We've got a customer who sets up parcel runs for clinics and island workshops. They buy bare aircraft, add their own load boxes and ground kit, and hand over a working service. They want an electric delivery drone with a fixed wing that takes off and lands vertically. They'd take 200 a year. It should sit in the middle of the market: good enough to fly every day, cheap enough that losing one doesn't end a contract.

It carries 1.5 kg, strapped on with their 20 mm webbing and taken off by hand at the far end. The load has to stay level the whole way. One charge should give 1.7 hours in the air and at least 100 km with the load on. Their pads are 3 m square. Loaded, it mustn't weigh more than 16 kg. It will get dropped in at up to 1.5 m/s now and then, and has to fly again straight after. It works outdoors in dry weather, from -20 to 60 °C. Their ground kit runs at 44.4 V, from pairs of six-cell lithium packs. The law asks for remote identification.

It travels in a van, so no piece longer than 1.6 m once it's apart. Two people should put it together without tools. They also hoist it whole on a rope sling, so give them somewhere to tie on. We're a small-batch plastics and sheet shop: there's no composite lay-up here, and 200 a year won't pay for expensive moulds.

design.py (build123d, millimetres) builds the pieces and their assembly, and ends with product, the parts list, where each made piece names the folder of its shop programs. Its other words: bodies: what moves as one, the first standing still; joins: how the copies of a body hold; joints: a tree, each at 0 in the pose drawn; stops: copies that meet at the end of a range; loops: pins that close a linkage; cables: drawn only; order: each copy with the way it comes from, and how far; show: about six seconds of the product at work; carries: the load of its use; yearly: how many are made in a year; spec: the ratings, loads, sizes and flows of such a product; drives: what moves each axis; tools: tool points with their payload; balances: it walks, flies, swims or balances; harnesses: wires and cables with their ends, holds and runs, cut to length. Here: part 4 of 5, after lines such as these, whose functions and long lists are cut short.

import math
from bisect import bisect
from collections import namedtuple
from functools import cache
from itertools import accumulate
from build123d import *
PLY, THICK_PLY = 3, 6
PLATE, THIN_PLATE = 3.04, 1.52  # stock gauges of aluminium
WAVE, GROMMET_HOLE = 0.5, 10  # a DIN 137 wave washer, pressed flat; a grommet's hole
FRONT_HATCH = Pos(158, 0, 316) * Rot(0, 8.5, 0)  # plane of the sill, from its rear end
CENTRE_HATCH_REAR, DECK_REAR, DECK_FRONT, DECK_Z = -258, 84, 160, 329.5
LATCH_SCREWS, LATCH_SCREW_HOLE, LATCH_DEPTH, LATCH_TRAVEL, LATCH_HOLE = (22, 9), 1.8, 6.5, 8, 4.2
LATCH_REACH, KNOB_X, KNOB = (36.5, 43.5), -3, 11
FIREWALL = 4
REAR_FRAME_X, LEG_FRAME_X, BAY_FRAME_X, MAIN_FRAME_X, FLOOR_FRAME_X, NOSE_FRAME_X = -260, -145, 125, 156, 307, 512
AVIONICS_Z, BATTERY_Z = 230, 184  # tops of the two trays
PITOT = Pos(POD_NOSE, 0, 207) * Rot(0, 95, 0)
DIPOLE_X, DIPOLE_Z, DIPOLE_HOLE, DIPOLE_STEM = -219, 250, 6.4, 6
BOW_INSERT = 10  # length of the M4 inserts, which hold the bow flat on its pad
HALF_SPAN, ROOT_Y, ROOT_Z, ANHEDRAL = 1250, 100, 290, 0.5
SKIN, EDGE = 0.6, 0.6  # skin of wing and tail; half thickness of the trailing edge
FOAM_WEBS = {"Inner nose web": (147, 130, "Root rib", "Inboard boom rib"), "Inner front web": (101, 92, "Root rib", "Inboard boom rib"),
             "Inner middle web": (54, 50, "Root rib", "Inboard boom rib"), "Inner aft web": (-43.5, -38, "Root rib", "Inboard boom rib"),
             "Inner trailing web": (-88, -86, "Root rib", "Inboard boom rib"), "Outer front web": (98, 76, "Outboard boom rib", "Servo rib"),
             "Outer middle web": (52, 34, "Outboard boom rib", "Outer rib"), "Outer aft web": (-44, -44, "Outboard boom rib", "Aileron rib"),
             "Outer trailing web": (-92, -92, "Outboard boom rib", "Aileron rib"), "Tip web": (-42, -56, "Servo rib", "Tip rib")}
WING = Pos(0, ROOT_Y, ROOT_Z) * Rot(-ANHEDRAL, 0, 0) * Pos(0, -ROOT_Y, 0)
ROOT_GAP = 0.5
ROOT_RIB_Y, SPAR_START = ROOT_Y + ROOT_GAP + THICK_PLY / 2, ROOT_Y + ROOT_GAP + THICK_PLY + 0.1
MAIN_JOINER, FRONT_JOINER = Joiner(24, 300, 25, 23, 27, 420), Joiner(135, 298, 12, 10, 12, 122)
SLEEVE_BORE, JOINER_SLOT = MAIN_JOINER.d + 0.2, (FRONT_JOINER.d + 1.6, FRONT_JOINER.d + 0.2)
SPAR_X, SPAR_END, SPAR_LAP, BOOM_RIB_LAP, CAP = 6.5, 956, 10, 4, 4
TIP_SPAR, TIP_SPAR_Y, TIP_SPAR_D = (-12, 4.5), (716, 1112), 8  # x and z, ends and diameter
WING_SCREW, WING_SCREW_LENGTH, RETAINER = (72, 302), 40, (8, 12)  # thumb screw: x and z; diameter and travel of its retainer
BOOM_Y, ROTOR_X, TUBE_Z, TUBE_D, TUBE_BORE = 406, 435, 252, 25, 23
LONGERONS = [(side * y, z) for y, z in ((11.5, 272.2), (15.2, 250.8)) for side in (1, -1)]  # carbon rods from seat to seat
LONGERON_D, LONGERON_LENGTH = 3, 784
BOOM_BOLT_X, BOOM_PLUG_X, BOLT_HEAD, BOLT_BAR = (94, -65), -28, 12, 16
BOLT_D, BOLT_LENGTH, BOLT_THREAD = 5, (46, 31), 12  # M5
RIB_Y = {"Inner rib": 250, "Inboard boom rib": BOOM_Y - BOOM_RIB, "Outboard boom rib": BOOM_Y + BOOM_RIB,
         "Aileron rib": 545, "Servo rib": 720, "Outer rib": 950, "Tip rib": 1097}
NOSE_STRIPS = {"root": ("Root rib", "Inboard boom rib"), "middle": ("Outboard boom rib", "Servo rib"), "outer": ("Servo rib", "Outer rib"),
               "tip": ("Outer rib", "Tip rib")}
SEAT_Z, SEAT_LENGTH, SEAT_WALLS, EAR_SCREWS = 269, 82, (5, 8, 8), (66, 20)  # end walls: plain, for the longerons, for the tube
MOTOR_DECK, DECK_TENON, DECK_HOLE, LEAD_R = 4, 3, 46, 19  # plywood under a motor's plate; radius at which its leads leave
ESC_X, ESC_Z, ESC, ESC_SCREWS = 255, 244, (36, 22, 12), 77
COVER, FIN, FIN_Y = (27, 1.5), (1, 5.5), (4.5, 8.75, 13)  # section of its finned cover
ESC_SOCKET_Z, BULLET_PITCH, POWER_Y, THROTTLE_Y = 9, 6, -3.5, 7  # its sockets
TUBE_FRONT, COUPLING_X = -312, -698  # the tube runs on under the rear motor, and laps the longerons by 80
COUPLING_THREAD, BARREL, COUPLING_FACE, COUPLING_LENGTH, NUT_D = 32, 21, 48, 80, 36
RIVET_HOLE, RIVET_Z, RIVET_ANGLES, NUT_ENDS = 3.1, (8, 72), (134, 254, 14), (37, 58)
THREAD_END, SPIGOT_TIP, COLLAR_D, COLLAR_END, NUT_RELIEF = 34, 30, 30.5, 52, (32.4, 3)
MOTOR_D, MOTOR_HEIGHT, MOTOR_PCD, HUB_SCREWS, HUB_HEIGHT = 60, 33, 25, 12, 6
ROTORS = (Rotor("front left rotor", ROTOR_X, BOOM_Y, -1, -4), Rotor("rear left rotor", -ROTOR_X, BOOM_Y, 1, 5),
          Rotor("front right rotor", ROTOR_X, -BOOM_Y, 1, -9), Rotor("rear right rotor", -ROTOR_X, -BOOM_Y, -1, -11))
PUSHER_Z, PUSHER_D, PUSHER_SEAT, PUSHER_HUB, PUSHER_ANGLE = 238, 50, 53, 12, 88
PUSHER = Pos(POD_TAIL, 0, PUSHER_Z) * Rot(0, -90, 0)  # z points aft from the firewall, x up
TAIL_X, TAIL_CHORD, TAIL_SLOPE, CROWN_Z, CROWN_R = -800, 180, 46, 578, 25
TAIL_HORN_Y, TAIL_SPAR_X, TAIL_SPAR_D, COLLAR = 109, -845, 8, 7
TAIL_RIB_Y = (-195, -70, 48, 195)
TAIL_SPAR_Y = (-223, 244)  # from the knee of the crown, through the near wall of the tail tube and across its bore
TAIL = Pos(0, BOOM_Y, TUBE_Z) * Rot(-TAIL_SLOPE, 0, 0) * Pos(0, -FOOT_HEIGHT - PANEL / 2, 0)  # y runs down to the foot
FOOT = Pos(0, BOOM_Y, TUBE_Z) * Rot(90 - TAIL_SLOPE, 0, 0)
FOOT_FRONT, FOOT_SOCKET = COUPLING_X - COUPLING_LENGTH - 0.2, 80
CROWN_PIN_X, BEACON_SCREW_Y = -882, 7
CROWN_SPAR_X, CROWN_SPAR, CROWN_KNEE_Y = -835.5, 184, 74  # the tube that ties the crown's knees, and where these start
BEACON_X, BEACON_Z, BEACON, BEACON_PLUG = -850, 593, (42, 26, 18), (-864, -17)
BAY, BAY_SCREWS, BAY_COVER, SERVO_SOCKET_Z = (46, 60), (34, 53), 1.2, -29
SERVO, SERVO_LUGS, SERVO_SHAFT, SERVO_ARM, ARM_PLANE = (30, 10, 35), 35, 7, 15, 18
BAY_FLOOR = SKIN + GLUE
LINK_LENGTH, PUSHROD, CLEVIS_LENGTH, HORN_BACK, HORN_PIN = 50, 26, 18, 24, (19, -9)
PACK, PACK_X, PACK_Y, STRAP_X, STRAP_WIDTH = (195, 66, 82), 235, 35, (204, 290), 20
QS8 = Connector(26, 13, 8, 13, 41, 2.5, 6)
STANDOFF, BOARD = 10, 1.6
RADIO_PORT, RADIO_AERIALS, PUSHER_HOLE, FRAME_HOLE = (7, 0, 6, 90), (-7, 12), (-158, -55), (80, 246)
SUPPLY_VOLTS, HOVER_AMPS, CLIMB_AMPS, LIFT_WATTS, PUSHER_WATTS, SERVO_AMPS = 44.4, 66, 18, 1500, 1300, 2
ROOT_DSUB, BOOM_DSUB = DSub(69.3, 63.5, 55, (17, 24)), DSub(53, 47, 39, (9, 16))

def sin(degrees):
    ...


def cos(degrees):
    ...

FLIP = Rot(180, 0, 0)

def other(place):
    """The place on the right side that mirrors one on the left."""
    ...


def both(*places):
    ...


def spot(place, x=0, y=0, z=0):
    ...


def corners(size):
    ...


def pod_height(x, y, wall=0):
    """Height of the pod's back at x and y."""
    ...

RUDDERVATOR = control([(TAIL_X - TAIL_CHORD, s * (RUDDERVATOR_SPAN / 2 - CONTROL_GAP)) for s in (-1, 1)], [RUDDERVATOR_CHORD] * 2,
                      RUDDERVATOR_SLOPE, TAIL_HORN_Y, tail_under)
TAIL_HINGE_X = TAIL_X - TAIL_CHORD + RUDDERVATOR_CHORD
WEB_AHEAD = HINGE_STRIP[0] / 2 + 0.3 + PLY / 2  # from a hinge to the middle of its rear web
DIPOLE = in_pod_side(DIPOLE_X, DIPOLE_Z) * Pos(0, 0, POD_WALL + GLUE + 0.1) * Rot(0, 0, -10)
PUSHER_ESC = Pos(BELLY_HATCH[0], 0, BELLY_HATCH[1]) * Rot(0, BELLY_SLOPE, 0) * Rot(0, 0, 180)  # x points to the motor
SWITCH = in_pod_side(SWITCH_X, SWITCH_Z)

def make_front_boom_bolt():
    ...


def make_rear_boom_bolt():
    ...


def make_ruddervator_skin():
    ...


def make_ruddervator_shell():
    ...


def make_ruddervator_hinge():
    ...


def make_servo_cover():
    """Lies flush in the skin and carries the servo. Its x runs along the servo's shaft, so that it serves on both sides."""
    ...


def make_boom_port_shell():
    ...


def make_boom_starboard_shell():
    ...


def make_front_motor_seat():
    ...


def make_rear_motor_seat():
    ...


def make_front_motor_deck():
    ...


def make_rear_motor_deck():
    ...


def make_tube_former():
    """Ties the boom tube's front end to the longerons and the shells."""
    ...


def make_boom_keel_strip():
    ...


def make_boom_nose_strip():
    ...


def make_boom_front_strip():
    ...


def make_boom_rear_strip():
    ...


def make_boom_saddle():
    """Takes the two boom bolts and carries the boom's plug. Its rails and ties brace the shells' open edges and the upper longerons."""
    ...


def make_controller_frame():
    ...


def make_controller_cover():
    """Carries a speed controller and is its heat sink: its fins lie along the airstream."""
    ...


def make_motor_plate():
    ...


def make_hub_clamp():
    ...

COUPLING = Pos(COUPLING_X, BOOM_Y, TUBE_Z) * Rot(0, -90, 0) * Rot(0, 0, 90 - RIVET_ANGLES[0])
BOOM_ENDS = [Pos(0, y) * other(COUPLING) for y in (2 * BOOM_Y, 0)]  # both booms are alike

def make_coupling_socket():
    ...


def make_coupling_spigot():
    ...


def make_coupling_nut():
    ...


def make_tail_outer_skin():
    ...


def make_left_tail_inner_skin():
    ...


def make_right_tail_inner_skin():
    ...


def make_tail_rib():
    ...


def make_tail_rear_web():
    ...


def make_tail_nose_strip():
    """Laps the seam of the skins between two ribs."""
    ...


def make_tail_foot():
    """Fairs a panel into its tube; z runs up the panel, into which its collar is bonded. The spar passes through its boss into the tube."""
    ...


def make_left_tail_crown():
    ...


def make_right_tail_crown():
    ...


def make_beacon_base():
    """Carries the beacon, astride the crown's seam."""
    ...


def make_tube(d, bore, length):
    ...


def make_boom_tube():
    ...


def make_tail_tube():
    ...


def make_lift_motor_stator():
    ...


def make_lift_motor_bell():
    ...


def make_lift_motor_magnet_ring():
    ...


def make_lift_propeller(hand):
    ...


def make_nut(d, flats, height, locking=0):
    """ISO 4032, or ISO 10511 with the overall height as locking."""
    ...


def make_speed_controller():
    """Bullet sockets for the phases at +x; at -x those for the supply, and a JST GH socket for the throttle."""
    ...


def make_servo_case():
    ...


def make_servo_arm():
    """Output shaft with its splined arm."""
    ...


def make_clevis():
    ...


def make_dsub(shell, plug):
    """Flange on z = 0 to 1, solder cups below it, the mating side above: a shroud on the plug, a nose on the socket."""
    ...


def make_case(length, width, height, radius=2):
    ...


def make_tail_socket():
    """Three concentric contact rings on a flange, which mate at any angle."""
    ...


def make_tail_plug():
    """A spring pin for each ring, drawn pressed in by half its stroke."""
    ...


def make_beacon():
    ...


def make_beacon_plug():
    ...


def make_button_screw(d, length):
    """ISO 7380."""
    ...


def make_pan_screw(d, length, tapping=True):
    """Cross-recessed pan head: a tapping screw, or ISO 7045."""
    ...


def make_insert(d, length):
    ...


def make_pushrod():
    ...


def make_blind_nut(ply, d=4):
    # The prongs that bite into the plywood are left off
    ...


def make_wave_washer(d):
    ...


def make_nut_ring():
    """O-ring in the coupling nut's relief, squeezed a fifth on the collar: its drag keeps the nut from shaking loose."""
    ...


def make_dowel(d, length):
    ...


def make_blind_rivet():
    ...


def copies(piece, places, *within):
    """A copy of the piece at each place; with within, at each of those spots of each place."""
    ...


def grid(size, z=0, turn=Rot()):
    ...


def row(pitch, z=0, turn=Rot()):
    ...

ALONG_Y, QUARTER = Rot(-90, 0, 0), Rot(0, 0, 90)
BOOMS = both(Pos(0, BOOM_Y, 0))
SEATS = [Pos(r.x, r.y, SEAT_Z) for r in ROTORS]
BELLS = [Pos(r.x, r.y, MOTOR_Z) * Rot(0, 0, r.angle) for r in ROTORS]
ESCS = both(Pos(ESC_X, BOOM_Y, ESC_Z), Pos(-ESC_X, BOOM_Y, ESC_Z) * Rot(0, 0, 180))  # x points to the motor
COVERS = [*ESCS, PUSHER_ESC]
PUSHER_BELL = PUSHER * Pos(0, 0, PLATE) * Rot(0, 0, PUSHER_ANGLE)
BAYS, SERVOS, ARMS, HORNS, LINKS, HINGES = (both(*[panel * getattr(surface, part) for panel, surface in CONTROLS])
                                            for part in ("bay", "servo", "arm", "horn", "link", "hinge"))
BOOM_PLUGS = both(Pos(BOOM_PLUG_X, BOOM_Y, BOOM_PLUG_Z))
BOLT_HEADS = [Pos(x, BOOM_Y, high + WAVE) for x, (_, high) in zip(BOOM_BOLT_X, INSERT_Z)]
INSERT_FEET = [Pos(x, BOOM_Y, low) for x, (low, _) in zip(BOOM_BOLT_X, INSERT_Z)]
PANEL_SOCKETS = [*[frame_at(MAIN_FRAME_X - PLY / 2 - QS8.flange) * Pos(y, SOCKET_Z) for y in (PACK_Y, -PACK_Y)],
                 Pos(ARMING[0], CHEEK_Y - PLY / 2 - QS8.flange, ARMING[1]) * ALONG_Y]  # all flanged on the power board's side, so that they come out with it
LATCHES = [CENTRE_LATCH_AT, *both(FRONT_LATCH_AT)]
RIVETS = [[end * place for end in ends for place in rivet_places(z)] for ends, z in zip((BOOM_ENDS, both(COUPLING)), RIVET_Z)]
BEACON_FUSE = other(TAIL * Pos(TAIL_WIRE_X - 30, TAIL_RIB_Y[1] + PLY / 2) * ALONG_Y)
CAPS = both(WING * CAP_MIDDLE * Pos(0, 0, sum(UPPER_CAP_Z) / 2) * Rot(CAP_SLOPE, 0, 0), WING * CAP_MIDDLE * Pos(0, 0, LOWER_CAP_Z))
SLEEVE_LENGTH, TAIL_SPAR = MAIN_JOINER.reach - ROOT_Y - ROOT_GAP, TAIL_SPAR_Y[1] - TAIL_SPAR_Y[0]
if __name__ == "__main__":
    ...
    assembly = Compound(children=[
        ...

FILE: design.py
        *copies(make_servo_cover(), both(*[bay * Pos(0, 0, BAY_FLOOR) * QUARTER for bay in BAYS[:2]])),  # Servo cover
        *copies(make_insert(2, 4), BAYS, *grid(BAY_SCREWS, BAY_FLOOR, FLIP)),  # Bay insert
        *copies(make_pan_screw(2, 5, False), BAYS, *grid(BAY_SCREWS, BAY_FLOOR - BAY_COVER, FLIP)),  # Bay screw
        *copies(make_servo_case(), SERVOS),  # Servo case
        *copies(make_pan_screw(2.2, 6.5), both(*[s * Pos(-SERVO_SHAFT, -0.6, -SERVO[2] / 2) * lug for s in SERVOS[:2] for lug in row(SERVO_LUGS, 0, Rot(90, 0, 0))])),  # Lug screw
        *copies(make_servo_arm(), both(*[arm * QUARTER for arm in ARMS[:2]])),  # Servo arm
        *copies(make_pushrod(), LINKS, Pos((LINK_LENGTH + PUSHROD) / 2, 0) * Rot(0, 90, 0)),  # Pushrod
        *copies(make_nut(2, 4, 1.6), LINKS, Pos(CLEVIS_LENGTH, 0) * Rot(0, 90, 0), Pos(LINK_LENGTH - CLEVIS_LENGTH, 0) * Rot(0, -90, 0)),  # Jam nut
        *copies(make_clevis(), LINKS, Pos(), Pos(LINK_LENGTH, 0) * Rot(0, 0, 180)),  # Clevis
        *copies(make_dowel(2, 6), LINKS, Pos(0, -3) * ALONG_Y, Pos(LINK_LENGTH, -3) * ALONG_Y),  # Clevis pin

        *copies(make_boom_port_shell(), BOOMS),  # Boom port shell
        *copies(make_boom_starboard_shell(), BOOMS),  # Boom starboard shell
        *copies(make_front_motor_seat(), BOOMS),  # Front motor seat
        *copies(make_rear_motor_seat(), BOOMS),  # Rear motor seat
        *copies(make_front_motor_deck(), SEATS[::2]),  # Front motor deck
        *copies(make_rear_motor_deck(), SEATS[1::2]),  # Rear motor deck
        *copies(make_tube_former(), BOOMS),  # Tube former
        *copies(make_boom_keel_strip(), BOOMS, Pos(), Rot(0, 0, 180)),  # Boom keel strip
        *copies(make_boom_nose_strip(), BOOMS),  # Boom nose strip
        *copies(make_boom_front_strip(), BOOMS),  # Boom front strip
        *copies(make_boom_rear_strip(), BOOMS),  # Boom rear strip
        *copies(make_boom_saddle(), BOOMS),  # Boom saddle
        *copies(make_tube(LONGERON_D, 0, LONGERON_LENGTH), BOOMS, *[Pos(0, y, z) * Rot(0, 90, 0) for y, z in LONGERONS]),  # Longeron
        *copies(make_insert(5, 8), both(*INSERT_FEET)),  # Saddle insert
        *copies(make_wave_washer(BOLT_D), both(*BOLT_HEADS), Pos(0, 0, -WAVE)),  # Boom bolt washer
        *copies(make_front_boom_bolt(), both(BOLT_HEADS[0])),  # Front boom bolt
        *copies(make_rear_boom_bolt(), both(BOLT_HEADS[1])),  # Rear boom bolt
        *copies(make_dowel(5, 14), both(*BOLT_HEADS), Pos(0, -7, BOLT_HEAD / 2) * ALONG_Y),  # Cross pin
        *copies(make_dsub(BOOM_DSUB, True), BOOM_PLUGS),  # Boom plug
        *copies(make_pan_screw(2.9, 9.5), BOOM_PLUGS, *row(BOOM_DSUB.holes, 1)),  # Boom plug screw
        *copies(make_controller_frame(), ESCS),  # Controller frame
        *copies(make_insert(3, 4), COVERS, *row(ESC_SCREWS, 0, FLIP)),  # Controller insert
        *copies(make_controller_cover(), COVERS, FLIP),  # Controller cover
        *copies(make_button_screw(3, 6), COVERS, *row(ESC_SCREWS, -COVER[1], FLIP)),  # Cover screw
        *copies(make_speed_controller(), ESCS),  # Lift controller
        *copies(make_blind_nut(MOTOR_DECK, 3), SEATS, *grid(EAR_SCREWS, -MOTOR_DECK, FLIP)),  # Deck nut
        *copies(make_motor_plate(), SEATS),  # Motor plate
        *copies(make_button_screw(3, 8), SEATS, *grid(EAR_SCREWS, PLATE)),  # Plate screw
        *copies(make_button_screw(3, 8), [seat * FLIP for seat in SEATS], *PolarLocations(MOTOR_PCD / 2, 4, 45)),  # Motor screw, thread lock
        *copies(make_lift_motor_stator(), SEATS, Pos(0, 0, PLATE)),  # Lift motor stator
        *copies(make_lift_motor_bell(), BELLS),  # Lift motor bell
        *copies(make_lift_motor_magnet_ring(), BELLS),  # Lift motor magnet ring
        *copies(make_lift_propeller(-1), BELLS[::3], Pos(0, 0, MOTOR_HEIGHT)),  # Lift propeller CW
        *copies(make_lift_propeller(1), BELLS[1:3], Pos(0, 0, MOTOR_HEIGHT)),  # Lift propeller CCW
        *copies(make_hub_clamp(), BELLS, Pos(0, 0, MOTOR_HEIGHT + HUB_HEIGHT)),  # Hub clamp
        *copies(make_button_screw(3, 12), BELLS, *row(HUB_SCREWS, MOTOR_HEIGHT + HUB_HEIGHT + THIN_PLATE)),  # Hub screw, thread lock

        *copies(make_boom_tube(), BOOM_ENDS),  # Boom tube
        *copies(make_coupling_socket(), BOOM_ENDS),  # Coupling socket
        *copies(make_coupling_spigot(), both(COUPLING)),  # Coupling spigot
        *copies(make_coupling_nut(), both(COUPLING)),  # Coupling nut

        *copies(make_nut_ring(), both(COUPLING), Pos(0, 0, COLLAR_END - NUT_RELIEF[1] / 2)),  # Nut ring
        *copies(make_tail_tube(), both(COUPLING)),  # Tail tube
        *copies(make_tail_socket(), BOOM_ENDS),  # Tail socket
        *copies(make_tail_plug(), both(COUPLING)),  # Tail plug
        *copies(make_blind_rivet(), RIVETS[0]),  # Socket rivet
        *copies(make_blind_rivet(), RIVETS[1]),  # Spigot rivet
        *copies(make_tail_foot(), both(FOOT)),  # Tail foot
        *copies(make_tail_outer_skin(), both(TAIL)),  # Tail outer skin
        TAIL * make_left_tail_inner_skin(),  # Left tail inner skin-1
        other(TAIL) * make_right_tail_inner_skin(),  # Right tail inner skin-1
        *copies(make_tail_rib(), both(*[TAIL * Pos(0, y) for y in TAIL_RIB_Y])),  # Tail rib
        *copies(make_tube(TAIL_SPAR_D, TAIL_SPAR_D - 2, TAIL_SPAR), both(TAIL * Pos(TAIL_SPAR_X, sum(TAIL_SPAR_Y) / 2) * ALONG_Y)),  # Tail spar
        *copies(make_tail_nose_strip(), both(*[TAIL * Pos(0, (a + b) / 2) for a, b in zip(TAIL_RIB_Y, TAIL_RIB_Y[1:])])),  # Tail nose strip
        *copies(make_tail_rear_web(), both(TAIL * Pos(TAIL_HINGE_X + WEB_AHEAD, 0) * QUARTER)),  # Tail rear web
        *copies(make_ruddervator_skin(), both(TAIL * RUDDERVATOR.place * Pos(0, 0, -SKIN / 2) * ALONG_Y)),  # Ruddervator skin
        *copies(make_ruddervator_shell(), both(TAIL * RUDDERVATOR.place)),  # Ruddervator shell
        *copies(make_ruddervator_hinge(), HINGES[1::2]),  # Ruddervator hinge
        Pos() * make_left_tail_crown(),  # Left tail crown-1
        Pos() * make_right_tail_crown(),  # Right tail crown-1
        Pos(CROWN_PIN_X, -10, CROWN_Z) * ALONG_Y * make_dowel(4, 20),  # Crown dowel-1
        Pos(CROWN_SPAR_X, 0, CROWN_Z) * ALONG_Y * make_tube(TAIL_SPAR_D, TAIL_SPAR_D - 2, CROWN_SPAR),  # Crown spar-1
        Pos() * make_beacon_base(),  # Beacon base-1
        *copies(make_pan_screw(2.9, 9.5), both(Pos(BEACON_X, BEACON_SCREW_Y, BEACON_Z - 2.5))),  # Crown screw
        Pos(BEACON_X, 0, BEACON_Z) * make_beacon(),  # Beacon-1
        Pos(*BEACON_PLUG, BEACON_Z + 1) * make_beacon_plug(),  # Beacon plug-1
        BEACON_FUSE * make_case(7.4, 3, 8, 1.2),  # Beacon fuse-1
    ])


# ======================================================================================================================
# Product: pieces
# ======================================================================================================================
GREY, BLACK, BLACK_METAL, WHITE, CARBON = "#7f8b9b paint", "black plastic", "black anodised", "white plastic", "#1c1d21 plastic"
SIDES = ("Left", "Right")


def handed(*names):
    return [f"{side} {name}" for name in names for side in SIDES]


def made(material, finish, *names, **more):
    return {name: {"folder": name.lower().replace(" ", "_"), "material": material, "finish": finish, **more} for name in names}


def bought(what, *names, **more):
    return {name: {"bought": what, **more} for name in names}


def thread(d, pitch, start, end, spots=((0, 0),), male=False):
    return [{"male": male, "d": d, "pitch": pitch, "from": [x, y, start], "to": [x, y, end]} for x, y in spots]


def carbon(name, section, area, length):
    return bought(f"{section}, cut to {length:g}", name, material="carbon fibre", grams=round(area * length * 1.55 / 1000, 1), finish=CARBON)


def stock_tube(name, kind, d, bore, length):
    return carbon(name, f"{kind} carbon fibre tube {d:g} x {bore:g}", math.pi / 4 * (d * d - bore * bore), length)


LIFT_MOTOR = f"brushless outrunner motor 60 x 33, 230 rpm/V, 44.4 V {LIFT_WATTS} W, sensorless, two shielded ball bearings"
PUSHER_MOTOR = "brushless outrunner motor 50 x 46, 220 rpm/V, 44.4 V 1300 W, sensorless, with M6 propeller stud"
WING_SERVO = "digital wing servo 30 x 10 x 35, 6 V, 0.8 N m, metal gears 300:1, potentiometer, with JST PH socket and 15 mm arm"
CONTROLLER = "brushless speed controller 36 x 22 x 12, 12S 44.4 V 50 A, with 4 mm bullet sockets"
LATCH = "spring hatch latch 27 x 13, bolt cut to length"
MOTOR_BASE = thread(3, 0.5, 0, 6.5, corners([MOTOR_PCD * cos(45)] * 2))

PIECES = {
    **made("ASA", GREY, *handed("pod half", "wing upper skin", "wing lower skin", "aileron shell", "tail inner skin"), "Deck", "Centre hatch",
           "Front hatch", "Boom port shell", "Boom starboard shell", "Tail outer skin", "Ruddervator shell", "Aileron skin", "Ruddervator skin"),
    **made("plywood", "plywood", "Rear frame", "Leg frame", "Bay frame", "Main frame", "Floor frame", "Nose frame", "Wing cheek",
           "Avionics tray", "Battery tray", "Pack stop", "Bay rail", "Root rib", *RIB_Y, "Spar web", "Wing rear web", "Main sleeve cap",
           "Tail rib", "Tail rear web"),
    **made("plywood", GREY, "Firewall", "Front motor deck", "Rear motor deck"),
    **made("foam", WHITE, *FOAM_WEBS),  # rigid PMI core foam
    **made("ASA", "grey plastic", *handed(*[f"{name} nose strip" for name in NOSE_STRIPS]), "Tail nose strip", "Aft keel strip", "Middle keel strip",
           "Front keel strip", "Pod back strip", "Boom keel strip", "Boom nose strip", "Boom front strip", "Boom rear strip"),
    **made("ASA", GREY, *handed("root fairing", "tail crown"), "Tail foot", "Pitot sleeve", "Servo cover", "Front motor seat", "Rear motor seat",
           "Payload frame", "Belly frame", "Controller frame", "Rear bow pad", "Front bow pad"),
    **made("ASA", BLACK, *handed("hatch ledge"), "Centre hatch tongue", "Front hatch tongue", "Rear bow block", "Front bow block", "Socket holder",
           "Hatch sill", "Hatch rim", "Servo frame", "Control horn", "Boom saddle", "Beacon base", "Tube former", "Aileron horn rib",
           "Ruddervator horn rib"),
    **made("aluminium 7075-T6", BLACK_METAL, "Rear landing bow", "Front landing bow"),
    **made("aluminium 6061-T6", BLACK_METAL, "Sling lug", "Cross mount", "Payload plate", "Coupling spigot", "Controller cover"),
    **made("aluminium 6061-T6", BLACK_METAL, "Coupling socket", threads=thread(COUPLING_THREAD, 1, COUPLING_FACE, THREAD_END, male=True)),
    **made("aluminium 6061-T6", BLACK_METAL, "Coupling nut", threads=thread(COUPLING_THREAD, 1, NUT_ENDS[0], COLLAR_END - NUT_RELIEF[1])),
    **made("aluminium 6061-T6", "aluminium", "Motor plate", "Hub clamp", "Front boom insert", "Rear boom insert"),
    **made("aluminium 7075-T6", "aluminium", "Front boom bolt", threads=thread(BOLT_D, 0.8, -BOLT_LENGTH[0], BOLT_THREAD - BOLT_LENGTH[0], male=True)),
    **made("aluminium 7075-T6", "aluminium", "Rear boom bolt", threads=thread(BOLT_D, 0.8, -BOLT_LENGTH[1], BOLT_THREAD - BOLT_LENGTH[1], male=True)),
    **made("fabric", "#6f7885 plastic", "Aileron hinge", "Ruddervator hinge", flexible=True),  # aramid
    **made("foam", "black rubber", "Puck pad", "Autopilot damper"),
    **made("FR4", "green plastic", "Power board", "Signal board"),

    **bought(LIFT_MOTOR, "Lift motor stator", finish="aluminium", material="aluminium", grams=140, threads=MOTOR_BASE),
    **bought(LIFT_MOTOR, "Lift motor bell", finish="aluminium", material="aluminium", grams=30,
             threads=thread(3, 0.5, MOTOR_HEIGHT, MOTOR_HEIGHT - 6, ((HUB_SCREWS / 2, 0), (-HUB_SCREWS / 2, 0)))),
    **bought(LIFT_MOTOR, "Lift motor magnet ring", finish="black paint", material="steel", grams=55),
    **bought(PUSHER_MOTOR, "Pusher motor stator", finish=BLACK_METAL, material="aluminium", grams=190, threads=MOTOR_BASE),
    **bought(PUSHER_MOTOR, "Pusher motor bell", finish=BLACK_METAL, material="aluminium", grams=115,
             threads=thread(6, 1, PUSHER_SEAT + 33.5, PUSHER_SEAT + PUSHER_HUB + 2, male=True)),
    **bought("carbon propeller 17 x 5.8 inch, clockwise", "Lift propeller CW", finish=CARBON, material="carbon fibre", grams=27),
    **bought("carbon propeller 17 x 5.8 inch, anticlockwise", "Lift propeller CCW", finish=CARBON, material="carbon fibre", grams=27),
    **bought("beech propeller 14 x 10 inch", "Pusher propeller", finish="beech", material="beech", grams=28),
    **bought("domed clamp washer 27 x 6", "Pusher washer", finish=BLACK_METAL, material="aluminium", grams=6),
    **bought(CONTROLLER, "Lift controller", "Pusher controller", finish=BLACK, material="aluminium", grams=24),
    **bought(WING_SERVO, "Servo case", finish=BLACK_METAL, material="aluminium", grams=26),
    **bought(WING_SERVO, "Servo arm", finish=WHITE, material="PA6-GF30", grams=2),
    **bought("model clevis M2, 18 long", "Clevis", finish=WHITE, material="PA6-GF30", grams=0.6,
             threads=[{"male": False, "d": 2, "pitch": 0.4, "from": [CLEVIS_LENGTH, 0, 0], "to": [9, 0, 0]}]),
    **bought("lithium polymer battery 6S 22.2 V 20 Ah, with protection board, thermistor and lead", "Battery", finish="#2b4f8f plastic", grams=2300),
    **bought("hook-and-loop strap 20 x 350", "Pack strap", finish="black rubber", material="fabric", grams=6, flexible=True),
    **bought("QS8 anti-spark plug 110 A, on the pack's lead", "Pack plug", finish=BLACK, material="PA6", grams=16),
    **bought("QS8 anti-spark panel socket 110 A", "Pack socket", "Arming socket", finish=BLACK, material="PA6", grams=20),
    **bought("QS8 anti-spark loop plug 110 A", "Arming plug", finish="red plastic", material="PA6", grams=22),
    **bought("D-sub 21W4 socket, float mount, 40 A solder cups", "Root socket", finish="zinc steel", material="steel", grams=20),
    **bought("D-sub 21W4 plug, 40 A solder cups", "Root plug", finish="zinc steel", material="steel", grams=18),
    **bought("D-sub 9W4 socket, 40 A solder cups", "Boom socket", finish="zinc steel", material="steel", grams=16),
    **bought("D-sub 9W4 plug, float mount, 40 A solder cups", "Boom plug", finish="zinc steel", material="steel", grams=14),
    **bought("ring contact socket, ribbed for a 20 mm bore, 3 concentric poles, 5 A solder cups", "Tail socket", finish=BLACK, material="PA6", grams=3),
    **bought("spring-pin plug, ribbed for a 20 mm bore, 3 concentric poles, 5 A solder cups", "Tail plug", finish=BLACK, material="PA6", grams=3),
    **bought("autopilot 5 V 2.5 W on its carrier, with inertial sensors and barometer", "Autopilot", finish="#d9661f plastic", material="ABS", grams=75),
    **bought("satellite receiver 5 V 0.5 W, 60 mm puck", "Satellite receiver", finish=WHITE, material="ASA", grams=36),
    **bought("command radio 915 MHz 5 V 2 W, two aerial ports", "Command radio", finish=BLACK, material="ABS", grams=18),
    **bought("pilot's receiver 2.4 GHz 5 V 0.3 W, S.BUS", "Pilot receiver", finish=BLACK, material="ABS", grams=6),
    **bought("safety switch 3.3 V, lit push button", "Safety switch", finish="red plastic", material="ABS", grams=4),
    **bought("differential airspeed sensor with compass 5 V 0.1 W, I2C", "Airspeed sensor", finish=BLACK, material="ABS", grams=8),
    **bought("pitot-static tube 6 x 110", "Pitot tube", finish="aluminium", material="aluminium", grams=7),
    **bought("wire dipole aerial 915 MHz with coax lead", "Dipole", finish=BLACK, material="ABS", grams=4, threads=thread(6, 0.75, 0, -DIPOLE_STEM, male=True)),
    **bought("remote identification beacon 6 V 0.5 W", "Beacon", finish=BLACK, material="ASA", grams=20),
    **bought("resettable fuse 0.3 A 16 V, radial leads", "Beacon fuse", finish="yellow plastic", material="PA6", grams=0.4),
    **bought("right-angle power plug, 2 pins", "Beacon plug", finish=WHITE, material="PA6", grams=1),
    **bought(LATCH, "Latch body", finish=BLACK, material="PA6-GF30", grams=4, threads=thread(1.6, 0.35, -1.5, -LATCH_DEPTH, corners(LATCH_SCREWS))),
    **bought(LATCH, "Centre latch bolt", "Front latch bolt", finish="stainless steel", material="stainless steel 304", grams=2.2,
             threads=thread(2, 0.4, 1.5 - LATCH_DEPTH, -1.5 - LATCH_DEPTH, [(KNOB_X, 0)])),
    **bought("screw-in pin of the hatch latch, M2 x 18", "Latch knob", finish="stainless steel", material="stainless steel 304", grams=0.5,
             threads=thread(2, 0.4, -LATCH_DEPTH - 1, 2 - LATCH_DEPTH, male=True)),
    **stock_tube("Main joiner", "wrapped", MAIN_JOINER.d, MAIN_JOINER.bore, 2 * MAIN_JOINER.reach - 1.5),
    **stock_tube("Front joiner", "wrapped", FRONT_JOINER.d, FRONT_JOINER.bore, 2 * FRONT_JOINER.reach - 1.5),
    **stock_tube("Pod main sleeve", "braided", MAIN_JOINER.sleeve, SLEEVE_BORE, 2 * (ROOT_Y + ROOT_GAP)),
    **stock_tube("Wing main sleeve", "braided", MAIN_JOINER.sleeve, SLEEVE_BORE, SLEEVE_LENGTH),
    **stock_tube("Boom tube", "wrapped", TUBE_D, TUBE_BORE, TUBE_FRONT - COUPLING_X + BARREL),
    **stock_tube("Tail tube", "wrapped", TUBE_D, TUBE_BORE, COUPLING_LENGTH + FOOT_SOCKET - COLLAR_END),
    **stock_tube("Tail spar", "wrapped", TAIL_SPAR_D, TAIL_SPAR_D - 2, TAIL_SPAR),
    **stock_tube("Crown spar", "wrapped", TAIL_SPAR_D, TAIL_SPAR_D - 2, CROWN_SPAR),
    **stock_tube("Tip spar", "wrapped", TIP_SPAR_D, TIP_SPAR_D - 2, TIP_SPAR_Y[1] - TIP_SPAR_Y[0]),
    **carbon("Spar cap", f"pultruded carbon fibre bar {CAP} x {CAP}", CAP * CAP, round(SPAR_END - SPAR_START - 1)),
    **carbon("Longeron", f"pultruded carbon fibre rod {LONGERON_D}", math.pi / 4 * LONGERON_D ** 2, LONGERON_LENGTH),

    # Screws in inserts, standoffs and deck nuts carry a nylon locking patch; liquid thread lock would crack ASA
    **bought("ISO7380 M3x6", "Payload screw", "Board screw", "Cover screw"),
    **bought("ISO7380 M3x8", "Standoff screw", "Plate screw", "Motor screw, thread lock", "Pusher screw, thread lock"),
    **bought("ISO7380 M3x10", "Socket screw"),
    **bought("ISO7380 M3x12", "Hub screw, thread lock", "Root plug screw", finish="blackened steel"),
    **bought("ISO7380 M4x8", "Mount screw, thread lock"),
    **bought("ISO7380 M4x20", "Bow screw"),
    **bought("ISO7045 M1.6x5", "Latch screw"),
    **bought("ISO7045 M2x5", "Bay screw"),
    **bought("TAPPING 2.2x6.5", "Lug screw", "Horn screw"),
    **bought("TAPPING 2.9x6.5", "Boom socket screw"),
    **bought("TAPPING 2.9x9.5", "Root socket screw", "Boom plug screw", "Crown screw"),
    **bought("INSERT M2x4", "Bay insert"),
    **bought("INSERT M3x4", "Payload insert", "Controller insert"),
    **bought(f"INSERT M4x{BOW_INSERT}", "Bow insert"),
    **bought("INSERT M5x8", "Saddle insert"),
    **bought("ISO4032 M2", "Jam nut"),
    **bought("ISO4035 M6x0.75", "Dipole nut"),
    **bought("ISO10511 M3", "Socket nut", "Root plug nut"),
    **bought("ISO7040 M6", "Pusher nut"),
    **bought("DIN137 M4", "Thumb screw washer"),
    **bought("DIN137 M5", "Boom bolt washer"),
    **bought("ORING 30x1.2", "Nut ring"),
    **bought("rubber grommet for a 10 mm hole in a 3 mm panel", "Grommet", finish="black rubber", material="rubber", grams=0.5),
    **bought("grooved pin ISO 8740, 2 x 6", "Clevis pin", finish="stainless steel", material="stainless steel 304", grams=0.15),
    **bought("ISO2338 4x20", "Crown dowel"),
    **bought("ISO2338 5x14", "Cross pin"),
    **bought(f"ROD M2x{PUSHROD}", "Pushrod"),
    **bought("pronged blind nut M4, short", "Firewall nut", finish="zinc steel", material="steel", grams=1, threads=thread(4, 0.7, 1, 0.2 - FIREWALL)),
    **bought("pronged blind nut M4, long", "Root nut", finish="zinc steel", material="steel", grams=1, threads=thread(4, 0.7, 1, 0.2 - THICK_PLY)),
    **bought("pronged blind nut M3", "Deck nut", finish="zinc steel", material="steel", grams=0.7, threads=thread(3, 0.5, 1, 0.2 - MOTOR_DECK)),
    **bought(f"knurled thumb screw M4x{WING_SCREW_LENGTH}", "Wing thumb screw", finish="stainless steel", material="stainless steel 304", grams=9.5,
             threads=thread(4, 0.7, 0, -WING_SCREW_LENGTH, male=True)),
    **bought("push-on nylon retaining clip for an M4 screw", "Thumb screw retainer", finish=WHITE, material="PA6", grams=0.1),
    **bought("self-adhesive vent membrane 10", "Vent membrane", finish=BLACK, material="fabric", grams=0.1),
    **bought("polyurethane sealant", "Front post seal", "Rear post seal", finish=GREY, material="rubber", grams=0.1),
    **bought("blind rivet 3 x 6, aluminium", "Socket rivet", "Spigot rivet", finish="aluminium", material="aluminium", grams=0.2, set=True),
    **bought("hexagon standoff M3 x 10, aluminium", "Standoff", finish="aluminium", material="aluminium", grams=0.6, threads=thread(3, 0.5, 0, STANDOFF)),
}


# ======================================================================================================================
# Product: joins and order of assembly. k counts the sides (0 left, 1 right), n the rotors or the control surfaces
# ======================================================================================================================
UP, DOWN, FORE, AFT, PORT, STARBOARD = (0, 0, 1), (0, 0, -1), (1, 0, 0), (-1, 0, 0), (0, 1, 0), (0, -1, 0)
JOINS = []


def one(name, k=0):
    return f"{name}-{k + 1}"


def some(name, count, k=0):
    """The k-th set of count copies."""
    return [one(name, k * count + i) for i in range(count)]


def listed(names):
    return [names] if isinstance(names, str) else list(names)


def put(names, way=None, travel=30, **joins):
    """A step of the order; glue=, press= and so on name what these copies are joined to."""
    names = listed(names)
    JOINS.extend([name, mate, how] for how, mates in joins.items() for name in names for mate in listed(mates))
    return {"put": names, **({"from": list(way), "travel": travel} if way is not None else {})}


def lead(names, *path, **joins):
    """A step whose way has corners; path runs from the place outward."""
    return {**put(names, **joins), "path": [list(move) for move in path]}


def group(name, *steps):
    return {"group": name, "steps": list(steps)}


def z_of(place):
    return Plane(place).z_dir


def sided(k, point):
    """A point or direction of the left side, on side k."""
    x, y, z = point
    return Vector(x, -y if k else y, z)


def chassis_steps():
    """Frames and trays, with the electrics on them."""
    tray, floor, cheeks = one("Avionics tray"), one("Battery tray"), some("Wing cheek", 2)
    return [
        put(tray),
        put([one("Leg frame"), one("Bay frame")], DOWN, glue=tray),
        put(some("Bay rail", 2), DOWN, glue=[one("Leg frame"), one("Bay frame")]), put(one("Rear frame"), AFT, glue=tray),
        put(some("Standoff", 8), UP), put(some("Standoff screw", 8), DOWN),
        put([one("Power board"), one("Signal board")], UP), put(some("Board screw", 8), UP),
        put(map(one, ("Autopilot damper", "Command radio", "Pilot receiver")), UP, glue=tray),
        put(one("Autopilot"), UP, glue=one("Autopilot damper")),
        put(one("Grommet"), UP),
        group("left cheek", put(cheeks[0], glue=[tray, one("Main frame")]), put(one("Arming socket"), STARBOARD),
              put(some("Socket nut", 2, 2), PORT, glue=cheeks[0]), put(some("Socket screw", 2, 2), STARBOARD)),
        put("@left cheek", UP), put(cheeks[1], UP, glue=[tray, one("Main frame")]),
        group("battery floor", put(one("Main frame")), put(one("Grommet", 1), FORE),
              put(some("Pack socket", 2), AFT), put(some("Socket screw", 4), AFT), put(some("Socket nut", 4), FORE),
              put(floor, FORE, 60, glue=one("Main frame")), put(one("Floor frame"), DOWN, glue=floor), put(one("Nose frame"), FORE, glue=floor),
              put([one("Airspeed sensor"), one("Pack stop")], UP, glue=floor)),
        put("@battery floor", FORE, 60)]


def controller_steps(n, controller):
    cover, inward = one("Controller cover", n), z_of(COVERS[n])
    return [group(f"controller {n + 1}", put(cover), put(controller, inward, glue=cover)),
            put(f"@controller {n + 1}", -inward), put(some("Cover screw", 2, n), -inward)]


def pod_steps():
    halves, fairings = (list(map(one, handed(name))) for name in ("pod half", "root fairing"))
    frames = list(map(one, ("Rear frame", "Leg frame", "Bay frame", "Main frame", "Floor frame", "Nose frame", "Avionics tray")))
    fittings = list(map(one, ("Firewall", "Hatch sill", "Pitot sleeve", "Payload frame", "Rear bow block", "Front bow block", "Belly frame")))
    JOINS.extend([half, frame, "glue"] for half in halves for frame in frames + fittings)
    JOINS.extend([[*halves, "glue"], [one("Battery tray"), one("Bay frame"), "glue"], *[[rail, fittings[3], "glue"] for rail in some("Bay rail", 2)]])
    steps = [group(f"{side} half", put(half), put(one(f"{side} hatch ledge"), sided(k, (0, -1, -0.3)), glue=half))
             for k, (side, half) in enumerate(zip(SIDES, halves))]
    steps[0]["steps"].append(put(one("Safety switch"), -z_of(SWITCH), glue=halves[0]))
    steps += [
        group("rear block", put(fittings[4], glue=[frames[1], one("Avionics tray")]), put(some("Bow insert", 4), UP, press=fittings[4])),
        group("front block", put(fittings[5], glue=[frames[4], one("Battery tray")]), put(some("Bow insert", 4, 1), UP, press=fittings[5])),
        put("@rear block", DOWN, 80), put("@front block", DOWN, 40), put("@Left half", PORT, 120),
        put(map(one, ("Aft keel strip", "Middle keel strip", "Front keel strip", "Pod back strip")), STARBOARD, 120, glue=halves),
        group("firewall", put(fittings[0]), put(some("Firewall nut", 4), FORE, glue=fittings[0])),
        group("payload frame", put(fittings[3]), put(some("Payload insert", 4), DOWN, press=fittings[3])),
        group("belly frame", put(fittings[6]), put(some("Controller insert", 2, 4), -z_of(PUSHER_ESC), press=fittings[6])),
        *[put(name, STARBOARD, 200) for name in ("@firewall", "@payload frame", "@belly frame", *fittings[1:3])],
        *controller_steps(4, one("Pusher controller")), put(one("Pitot tube"), z_of(PITOT), 70, glue=one("Pitot sleeve")),
        put("@Right half", STARBOARD, 120)]
    for k in range(2):
        out = sided(k, PORT)
        steps += [put(fairings[k], out, 40, glue=[halves[k], one("Wing cheek", k)]), put(one("Sling lug", k), out, glue=fairings[k]),
                  put(one("Root socket", k), out), put(some("Root socket screw", 2, k), out),
                  *[lead(one(name, k), out * -50, (0, 0, 80)) for name in ("Thumb screw washer", "Wing thumb screw")],
                  put(one("Thumb screw retainer", k), out, clamp=one("Wing thumb screw", k)),
                  put(one("Dipole", k), sided(k, z_of(DIPOLE))), lead(one("Dipole nut", k), sided(k, z_of(DIPOLE) * -30), (0, 0, 90))]
    return steps + [
        put(one("Pod main sleeve"), PORT, 220, glue=fairings + some("Sling lug", 2) + some("Wing cheek", 2)),
        put(one("Front joiner"), PORT, 250, glue=fairings + some("Wing cheek", 2)),
        put(one("Deck"), UP, glue=halves), put(one("Puck pad"), UP, glue=one("Deck")), put(one("Satellite receiver"), UP, glue=one("Puck pad")),
        put([one("Rear bow pad"), one("Front bow pad")], DOWN, glue=halves),
        put([one("Rear landing bow"), one("Front landing bow")], DOWN), put(some("Bow screw", 8), DOWN),
        group("pusher drive", put([one("Pusher motor stator"), one("Pusher motor bell")]), put(one("Cross mount"), FORE),
              put(some("Pusher screw, thread lock", 4), FORE)),
        put("@pusher drive", AFT), put(some("Mount screw, thread lock", 4), AFT, 60),
        put(one("Payload plate"), DOWN), put(some("Payload screw", 4), DOWN)]


def bay_steps(n, skin):
    frame, inward = one("Servo frame", n), z_of(BAYS[n])
    JOINS.append([frame, skin, "glue"])
    return [group(f"bay {n + 1}", put(frame), put(some("Bay insert", 4, n), -inward, press=frame)), put(f"@bay {n + 1}", inward)]


def servo_steps(n):
    inward = z_of(BAYS[n])
    return [group(f"servo {n + 1}", put(one("Servo cover", n)), put([one("Servo case", n), one("Servo arm", n)], inward), put(some("Lug screw", 2, n), inward)),
            put(f"@servo {n + 1}", -inward), put(some("Bay screw", 4, n), -inward)]


def surface_steps(n, kind, shell, panel_skin):
    """Hangs a control surface on its strip, and links it to its servo."""
    hinge, link, clevises = Plane(HINGES[n]), Plane(LINKS[n]), some("Clevis", 2, n)
    skin, strip, rib = (one(f"{kind} {part}", n // 2) for part in ("skin", "hinge", "horn rib"))
    JOINS.append([strip, panel_skin, "glue"])
    return [group(f"surface {n + 1}", put(shell), put(rib, hinge.z_dir, glue=shell), put(one("Control horn", n), -z_of(HORNS[n]), glue=shell),
                  put(some("Horn screw", 2, n), -z_of(HORNS[n])), put(skin, hinge.z_dir, glue=[shell, rib]), put(strip, -hinge.z_dir, glue=skin)),
            put(f"@surface {n + 1}", (-hinge.z_dir.Z, 0, hinge.z_dir.X) if n % 2 == 0 else -hinge.x_dir, 90),
            group(f"link {n + 1}", put(one("Pushrod", n)),
                  *[put(name, link.x_dir * way) for names in (some("Jam nut", 2, n), clevises) for name, way in zip(names, (-1, 1))]),
            put(f"@link {n + 1}", -link.z_dir),
            *[put(pin, link.y_dir, 10, press=clevis) for pin, clevis in zip(some("Clevis pin", 2, n), clevises)]]


def wing_steps(k):
    """The skins are bonded and cured at 50 C, so that they shrink taut on the spar and stay smooth in the sun."""
    side, out, span = SIDES[k], sided(k, PORT), sided(k, Plane(WING).y_dir)
    upper, lower, web, root = one(f"{side} wing upper skin"), one(f"{side} wing lower skin"), one("Spar web", k), one("Root rib", k)
    ribs = [one(name, k) for name in RIB_Y]
    main, caps, rear_web = one("Wing main sleeve", k), some("Spar cap", 2, k), one("Wing rear web", k)
    return group(
        f"{side} wing", put(web), put(ribs[:-1], UP, 50, glue=web),
        put(caps[0], sided(k, Plane(CAPS[0]).y_dir), 860, glue=web), put(caps[1], span, 860, glue=web),
        put(one("Tip spar", k), span, 420, glue=ribs[4:6]), put(ribs[-1], span, glue=one("Tip spar", k)),
        put(root, -out, glue=web), put(one("Root nut", k), out, glue=root),
        put(main, -out, 330, glue=[root, *ribs[:3]]), put(one("Main sleeve cap", k), out, glue=main),
        put(some("Root plug nut", 2, k), out, glue=root), put(one("Root plug", k), -out), put(some("Root plug screw", 2, k), -out),
        put([one(name, k) for name in ("Front boom insert", "Rear boom insert", "Socket holder")], UP, 50, glue=ribs[1:3]),
        put(one("Boom socket", k), DOWN), put(some("Boom socket screw", 2, k), DOWN),
        put(lower, DOWN, glue=[web, root, *ribs]), put(rear_web, UP, glue=lower), *bay_steps(2 * k, lower),
        put([one(name, k) for name in FOAM_WEBS] + [one(f"{side} {name} nose strip") for name in NOSE_STRIPS], UP, 50, glue=[lower, upper]),
        put(upper, UP, 60, glue=[lower, web, root, rear_web, *ribs]), *servo_steps(2 * k),
        *[{**put(one(f"{end} post seal", k), glue=[upper, one(f"{end} boom insert", k)]), "in_place": "poured"} for end in ("Front", "Rear")],
        *surface_steps(2 * k, "Aileron", one(f"{side} aileron shell"), upper))


def rivet_steps(name, k, places, sleeve, tube):
    return [put(rivet, z_of(place), stake=[sleeve, tube]) for rivet, place in zip(some(name, 3, k), places[3 * k:])]


def boom_steps(k):
    side, saddle, tube, former, socket = SIDES[k], *(one(name, k) for name in ("Boom saddle", "Boom tube", "Tube former", "Coupling socket"))
    port, starboard, rods, frames = one("Boom port shell", k), one("Boom starboard shell", k), some("Longeron", 4, k), some("Controller frame", 2, k)
    seats, decks = ([one(f"{end} motor {part}", k) for end in ("Front", "Rear")] for part in ("seat", "deck"))
    JOINS.extend([piece, port, "glue"] for piece in (saddle, former, *seats, rods[0]))
    steps = [put(port), put([*frames, rods[2]], STARBOARD, 70, glue=port),
             lead([*some("Boom keel strip", 2, k), one("Boom nose strip", k)], (0, 0, 3), (0, -50, 0), glue=[port, starboard]),
             lead([one("Boom front strip", k), one("Boom rear strip", k)], (0, 0, -3), (0, -50, 0), glue=[port, starboard]),
             group(f"{side} boom frame", put(saddle), put(rods[:2], FORE, 600, glue=saddle), put(former, AFT, 100, glue=rods[:2]),
                   put(seats[0], FORE, glue=rods[:3]), put(seats[1], AFT, glue=rods[:3]),
                   *[step for n, seat, deck in zip((2 * k, 2 * k + 1), seats, decks)
                     for step in (put(deck, PORT, 70, glue=seat), put(some("Deck nut", 4, n), DOWN, glue=deck))]),
             put(f"@{side} boom frame", STARBOARD, 70), put(some("Saddle insert", 2, k), UP, press=saddle),
             put(tube, AFT, 280, glue=[port, seats[1], former]), put(socket, AFT, 40, glue=tube), *rivet_steps("Socket rivet", k, RIVETS[0], socket, tube)]
    for n, frame in zip((2 * k, 2 * k + 1), frames):
        steps += [put(some("Controller insert", 2, n), DOWN, press=frame),
                  group(f"lift drive {n + 1}", put([one(f"Lift motor {part}", n) for part in ("stator", "bell", "magnet ring")]),
                        put(one("Motor plate", n), DOWN), put(some("Motor screw, thread lock", 4, n), DOWN)),
                  put(f"@lift drive {n + 1}", UP), put(some("Plate screw", 4, n), UP, 50)]
    # The wires are laid now: plug, socket and controllers are joined to them outside the boom, and come out again as far
    steps += [put(one("Boom plug", k), UP), put(some("Boom plug screw", 2, k), UP), put(one("Tail socket", k), AFT, 40, press=socket),
              *[step for n in (2 * k, 2 * k + 1) for step in controller_steps(n, one("Lift controller", n))]]
    return group(f"{side} boom", *steps, put(rods[3], STARBOARD, glue=seats),
                 put(starboard, STARBOARD, 50, glue=[port, saddle, tube, former, *seats, *frames, *rods[1::2]]))


def tail_steps(k):
    side, outward, footward = SIDES[k], sided(k, z_of(TAIL)), sided(k, Plane(TAIL).y_dir)
    inner, outer, ribs = one(f"{side} tail inner skin"), one("Tail outer skin", k), some("Tail rib", 4, k)
    spar, web, foot, tube, spigot = (one(name, k) for name in ("Tail spar", "Tail rear web", "Tail foot", "Tail tube", "Coupling spigot"))
    crown = one(f"{side} tail crown")
    return group(
        f"{side} tail", put(spar), put(ribs, footward, 400, glue=spar), put(inner, -outward, glue=ribs),
        put(web, outward, glue=[inner, *ribs]), *bay_steps(2 * k + 1, inner),
        put(some("Tail nose strip", 3, k), outward, glue=[inner, outer]), put(crown, -footward, glue=[inner, spar]),
        group(f"{side} stub", put(tube, glue=spar), put(spigot, FORE, 40, glue=tube),
              group(f"{side} nut", put(one("Coupling nut", k)), put(one("Nut ring", k), FORE)), put(f"@{side} nut", AFT, 110),
              *rivet_steps("Spigot rivet", k, RIVETS[1], spigot, tube), put(foot, AFT, 90, glue=[tube, inner, spar])),
        *[put(one("Beacon fuse"), outward, glue=ribs[1]) for _ in range(k)],
        put(f"@{side} stub", footward, 60), put(one("Tail plug", k), FORE, press=spigot),
        put(outer, outward, glue=[inner, web, foot, crown, *ribs]), *servo_steps(2 * k + 1),
        *surface_steps(2 * k + 1, "Ruddervator", one("Ruddervator shell", k), outer))


LATCH_BOLTS = [one("Centre latch bolt"), *some("Front latch bolt", 2)]


def hatch_steps(name, latches, front_edge, *more):
    """The latches are set in their frame, which aligns them; the hatch hooks its tongue under the skin, swings down and is screwed to them."""
    # From then on the latches stay on the hatch, which goes on and off with their bolts drawn back
    hatch = one(name)
    swing = {"at": [front_edge, 0, pod_height(front_edge, 0)], "axis": PORT, "angle": 12}
    return [*[lead([one("Latch body", n), LATCH_BOLTS[n]], Plane(LATCHES[n]).x_dir * 45, (0, -LATCHES[n].position.Y, 80)) for n in latches],
            group(name, put(hatch), *[put(one(part), -z_of(FRONT_HATCH), glue=hatch) for part in more], put(one(f"{name} tongue"), (1, 0, -1), glue=hatch)),
            {**lead(f"@{name}", (-9, 0, 1.5), (0, 0, 80)), "turn": swing},
            *[put([*some("Latch screw", 4, n), one("Latch knob", n)], z_of(LATCHES[n])) for n in latches]]

ORDER = [
    *chassis_steps(), *pod_steps(),
    put(one("Main joiner"), PORT, 540),
    *[step for k, side in enumerate(SIDES) for step in (
        wing_steps(k), put(f"@{side} wing", sided(k, PORT), 340),  # its captive thumb screw draws it home
        boom_steps(k), put(f"@{side} boom", DOWN, 40), put(some("Boom bolt washer", 2, k), UP),
        put([one("Front boom bolt", k), one("Rear boom bolt", k)], UP, 60),
        put(one("Cross pin", 2 * k), PORT, 20, press=one("Front boom bolt", k)), put(one("Cross pin", 2 * k + 1), PORT, 20, press=one("Rear boom bolt", k)))],
    group("tail", tail_steps(0), put("@Left tail"), put([one("Crown dowel"), one("Crown spar")], STARBOARD, 100, glue=[*map(one, handed("tail crown"))]),
          tail_steps(1), put("@Right tail", STARBOARD, 100), put(one("Beacon base"), UP), put(some("Crown screw", 2), UP),
          put(one("Beacon"), UP, glue=one("Beacon base")), put(one("Beacon plug"), STARBOARD, press=one("Beacon"))),
    put("@tail", AFT, 40),  # the two coupling nuts are screwed on as it slides home
    *[lead(pack, (0, 0, PLY + 0.5), (52, 0, 0), (0, 0, 170)) for pack in some("Battery", 2)],
    *[lead(one("Pack plug", k), (30, 0, 0), (0, 0, 100), press=one("Pack socket", k)) for k in range(2)],
    # The straps are threaded and bonded to their tray before the pod is shut, and only closed here
    *[{**put(some("Pack strap", 2, k), tie=one("Battery", k), glue=one("Battery tray")), "in_place": "threaded"} for k in range(2)],
    put([*some("Lift propeller CW", 2), *some("Lift propeller CCW", 2)], UP), put(some("Hub clamp", 4), UP), put(some("Hub screw, thread lock", 8), UP),
    put(one("Pusher propeller"), AFT, 40), put(one("Pusher washer"), AFT), put(one("Pusher nut"), AFT),
    *hatch_steps("Centre hatch", [0], DECK_REAR, "Vent membrane"), *hatch_steps("Front hatch", [1, 2], 498, "Hatch rim"),
    put(one("Arming plug"), PORT, 40, press=one("Arming socket")),
]

# ======================================================================================================================
# Product: what moves
# ======================================================================================================================
BODIES, JOINTS, STOPS, LOOPS, DRIVES = {"airframe": [one("Left pod half")]}, [], [], [], []


def hinge(name, members, at, axis, on="airframe", **more):
    BODIES[name] = members
    JOINTS.append({"name": name, "type": "hinge", "on": on, "moves": name, "at": list(at), "axis": list(axis), **more})


def add_rotors():
    for n, rotor in enumerate(ROTORS):
        blades = one("Lift propeller CCW" if rotor.hand > 0 else "Lift propeller CW", n // 2)
        members = [one("Lift motor bell", n), one("Lift motor magnet ring", n), blades, one("Hub clamp", n), *some("Hub screw, thread lock", 2, n)]
        hinge(rotor.name, members, spot(BELLS[n], 0, 0, 12), (0, 0, rotor.hand))
        DRIVES.append({"joint": rotor.name, "by": [one("Lift motor stator", n), members[0]], "rated": 0.9, "peak": 1.4, "speed": 8300 * 6})
    members = [one(f"Pusher {part}") for part in ("motor bell", "propeller", "washer", "nut")]
    hinge("pusher", members, spot(PUSHER_BELL, 0, 0, 20), FORE)
    DRIVES.append({"joint": "pusher", "by": [one("Pusher motor stator"), members[0]], "rated": 0.8, "peak": 1.3, "speed": 9000 * 6})


def add_surfaces():
    for n, (side, kind, throw) in enumerate((side, *rest) for side in SIDES for rest in (("Aileron", 20), ("Ruddervator", 25))):
        k, name = n // 2, f"{side} {kind}".lower()
        shell = one(f"{side} aileron shell") if kind == "Aileron" else one("Ruddervator shell", k)
        axis = Plane(HINGES[n]).y_dir  # a positive angle lifts the trailing edge
        members = [one(f"{kind} skin", k), shell, one(f"{kind} horn rib", k), one("Control horn", n), *some("Horn screw", 2, n)]
        hinge(name, members, HINGES[n].position, axis, range=[-throw, throw], flexes=one(f"{kind} hinge", k))
        hinge(f"{name} servo", [one("Servo arm", n)], spot(ARMS[n], 0, 0, -2), axis)
        link = [one("Pushrod", n), *some("Clevis", 2, n), *some("Clevis pin", 2, n), *some("Jam nut", 2, n)]
        hinge(f"{name} link", link, spot(LINKS[n], LINK_LENGTH), axis, on=f"{name} servo")
        LOOPS.append({"between": [f"{name} link", name], "at": list(LINKS[n].position), "axis": list(axis)})
        # The horn is 1.6 times as long as the servo's arm
        DRIVES.append({"joint": name, "by": [one("Servo case", n), one("Servo arm", n)], "rated": 0.5, "peak": 1.2, "speed": 240})


def add_latches():
    """A finger draws the knob forward, and the bolt out of its frame."""
    for n, name in enumerate(("centre latch", "front left latch", "front right latch")):
        body, knob = one("Latch body", n), one("Latch knob", n)
        BODIES[name] = [LATCH_BOLTS[n], knob]
        JOINTS.append({"name": name, "type": "slide", "on": "airframe", "moves": name, "at": list(spot(LATCHES[n], KNOB_X, 0, -LATCH_DEPTH)),
                       "axis": list(Plane(LATCHES[n]).x_dir), "range": [0, LATCH_TRAVEL], "holds_by": [body, LATCH_BOLTS[n]]})
        STOPS.extend({"joint": name, "at": at, "between": [knob, body]} for at in (0, LATCH_TRAVEL))


add_rotors()
add_surfaces()
add_latches()


# ======================================================================================================================
# Product: wiring
#
# BATT  44.4 V: two protected packs in series, by the pack leads and "Supply" to the power board. 66 A in hover, 84 A in a transition,
#       164 A for seconds with all five motors at full power; the plugs bear 110 A without end and 300 A for seconds
# VBUS  behind the shunts and the arming plug, which cuts all five motors from outside; no fuse, which could end a flight
#       lift motors, 16.5 A each in hover and 34 A at most: own controller, by the root, wing and boom harnesses, which also bring its throttle
#       pusher, 18 A in a climb and 29 A at most: own controller, by "Pusher supply" and "Pusher throttle"
# +AV   44.4 V, 1.5 A at most, behind a 3 A fuse: by "Avionics" to the signal board's three converters
# +5V   1.2 A: autopilot, and from its sockets the radios, satellite receiver, airspeed sensor and safety switch
# +6V   a 5 A converter for each side and a 3 A fuse for each servo, which stalls at 2 A: by the root, wing, boom and tail harnesses.
#       The beacon hangs on the right ruddervator's line, behind a fuse of its own
# Wings, booms and tail each part at a plug pair that mates as they are fitted; controllers, motors and servos unplug at their hatches.
# ======================================================================================================================
HARNESSES = []
LIFT_AMPS, PACK_AMPS = HOVER_AMPS / 4, HOVER_AMPS + CLIMB_AMPS
POWER, SIGNAL, TRAY = one("Power board"), one("Signal board"), one("Avionics tray")
COLOURS = ("white", "yellow", "blue", "orange", "grey", "violet", "brown", "pink", "white")


def plain(value):
    """Lists in place of vectors and tuples."""
    if isinstance(value, dict):
        return {key: plain(item) for key, item in value.items()}
    return [plain(item) for item in value] if isinstance(value, (list, tuple, Vector)) else value


def end(on, by, at, out, row, pitch=None):
    return {"on": on, "by": by, "at": at, "out": out, "row": row, **({"pitch": pitch} if pitch else {})}


def on_board(board, ref, **more):
    return {"board": board, "ref": ref, **more}


def stuck(on, at, along, by="glue"):
    return {"by": by, "on": on, "at": at, "along": along}


def pair(a, b, net, gauge, amps, pins=(1, 2)):
    """Supply and return to pins 1 and 2 of b, from these pins of a."""
    return [[net, f"{a}.{pins[0]}", f"{b}.1", f"AWG{gauge} silicone red", amps], ["GND", f"{a}.{pins[1]}", f"{b}.2", f"AWG{gauge} silicone black", amps]]


def heavy_pair(a, b, nets, colours=("red", "black")):
    return [[net, f"{a}.{pin}", f"{b}.{pin}", f"16 mm2 silicone {colour}", PACK_AMPS] for pin, (net, colour) in enumerate(zip(nets, colours), 1)]


def phases(motor, gauge, amps):
    return [[f"{motor}_{phase}", f"phases.{pin}", f"motor.{pin}", f"AWG{gauge} silicone black", amps] for pin, phase in enumerate("UVW", 1)]


def strands(a, b, nets, gauge, amps, pins=range(1, 11)):
    """Thin wires to pins 1, 2 and so on of b, from these pins of a; amps is what supply and return carry."""
    colours = iter(COLOURS)
    return [[net, f"{a}.{pin}", f"{b}.{k}", f"AWG{gauge} " + ("black" if net == "GND" else "red" if net[0] == "+" else next(colours)),
             amps if net == "GND" or net[0] == "+" else 0.01] for k, (pin, net) in enumerate(zip(pins, nets), 1)]


def harness(name, after, ends, runs, wires=(), **more):
    HARNESSES.append(plain({"name": name, "after": after, "ends": ends, "runs": runs, "wires": wires, **more}))


def twisted(*via):
    return {"via": via, "cover": "twisted"}


def controller_ends(controller, place):
    """Supply, throttle and phases of a speed controller."""
    ahead, across, x = Plane(place).x_dir, Plane(place).y_dir, ESC[0] / 2
    return ({**end(controller, "bullet", spot(place, -x, POWER_Y, ESC_SOCKET_Z), -ahead, across, BULLET_PITCH), "mm2": 4},
            end(controller, "JST GH 2", spot(place, -x, THROTTLE_Y, ESC_SOCKET_Z), -ahead, across),
            {**end(controller, "bullet", spot(place, x, 0, ESC_SOCKET_Z), ahead, PORT, BULLET_PITCH), "mm2": 4})


def supply_harnesses():
    nets = (("BATT", "MID"), ("MID", "GND"))
    backs = [end(socket, "solder", spot(place, 0, 0, -10), -z_of(place), across, QS8.pitch)
             for socket, place, across in zip([*some("Pack socket", 2), one("Arming socket")], PANEL_SOCKETS, (STARBOARD, STARBOARD, AFT))]
    harness("Supply", "@battery floor",
            {"left": backs[0], "right": backs[1], "arming": backs[2], **{ref: on_board(POWER, ref, out=UP) for ref in ("J1", "J2", "J3")}},
            [["J1", 92, "left"], ["J2", 92, "right"], ["J3", 70, "arming"]],
            [*heavy_pair("J1", "left", nets[0]), *heavy_pair("J2", "right", nets[1]), *heavy_pair("J3", "arming", ("BATT", "ARMED"), ("red", "red"))])
    for k, side in enumerate(SIDES):
        harness(f"{side} pack lead", one("Pack plug", k),
                {"pack": end(one("Battery", k), "lead", sided(k, (PACK_X + PACK[0] / 2 - 8, PACK_Y, BATTERY_Z + PACK[2])), (-1, 0, 1), STARBOARD, 9),
                 "plug": end(one("Pack plug", k), "lead", spot(PANEL_SOCKETS[k], 0, 0, 20), FORE, STARBOARD, QS8.pitch)},
                [["pack", 165, "plug"]], heavy_pair("pack", "plug", nets[k]))


def pusher_harnesses():
    after = "@belly frame"
    power, throttle, outlet = controller_ends(one("Pusher controller"), PUSHER_ESC)
    harness("Pusher supply", after, {"J8": on_board(POWER, "J8", out=DOWN), "power": power},
            [["J8", 230, (-50, 0, 205), (-100, 25, 200), (LEG_FRAME_X, 3, 192), "power"]], pair("J8", "power", "VBUS", 12, CLIMB_AMPS))
    harness("Pusher throttle", after, {"J6": on_board(SIGNAL, "J6"), "throttle": throttle},
            [twisted("J6", 245, (-125, -30, 264), (*PUSHER_HOLE, 240), (*PUSHER_HOLE, 218), (-165, -20, 185), "throttle")],
            strands("J6", "throttle", ("PUSH", "GND"), 26, 0.01))
    motor = end(one("Pusher motor stator"), "lead", spot(PUSHER, -PUSHER_D / 2, 0, PLATE + 4), DOWN, PORT, 4.7)
    harness("Pusher phases", after, {"phases": outlet, "motor": {**motor, "after": one("Mount screw, thread lock")}},
            [{"via": ["phases", 190, (-290, 0, 205), (-342, 0, 183), (-364, 0, 185), "motor"], "cover": "braid"}],
            phases("PUSHER", 12, CLIMB_AMPS))


def port(on, place, socket):
    x, y, pins, angle = socket
    return {**end(on, f"JST GH {pins}", spot(place, x, y), UP, (cos(angle), sin(angle), 0)), "keyed": "by labels on plug and socket"}
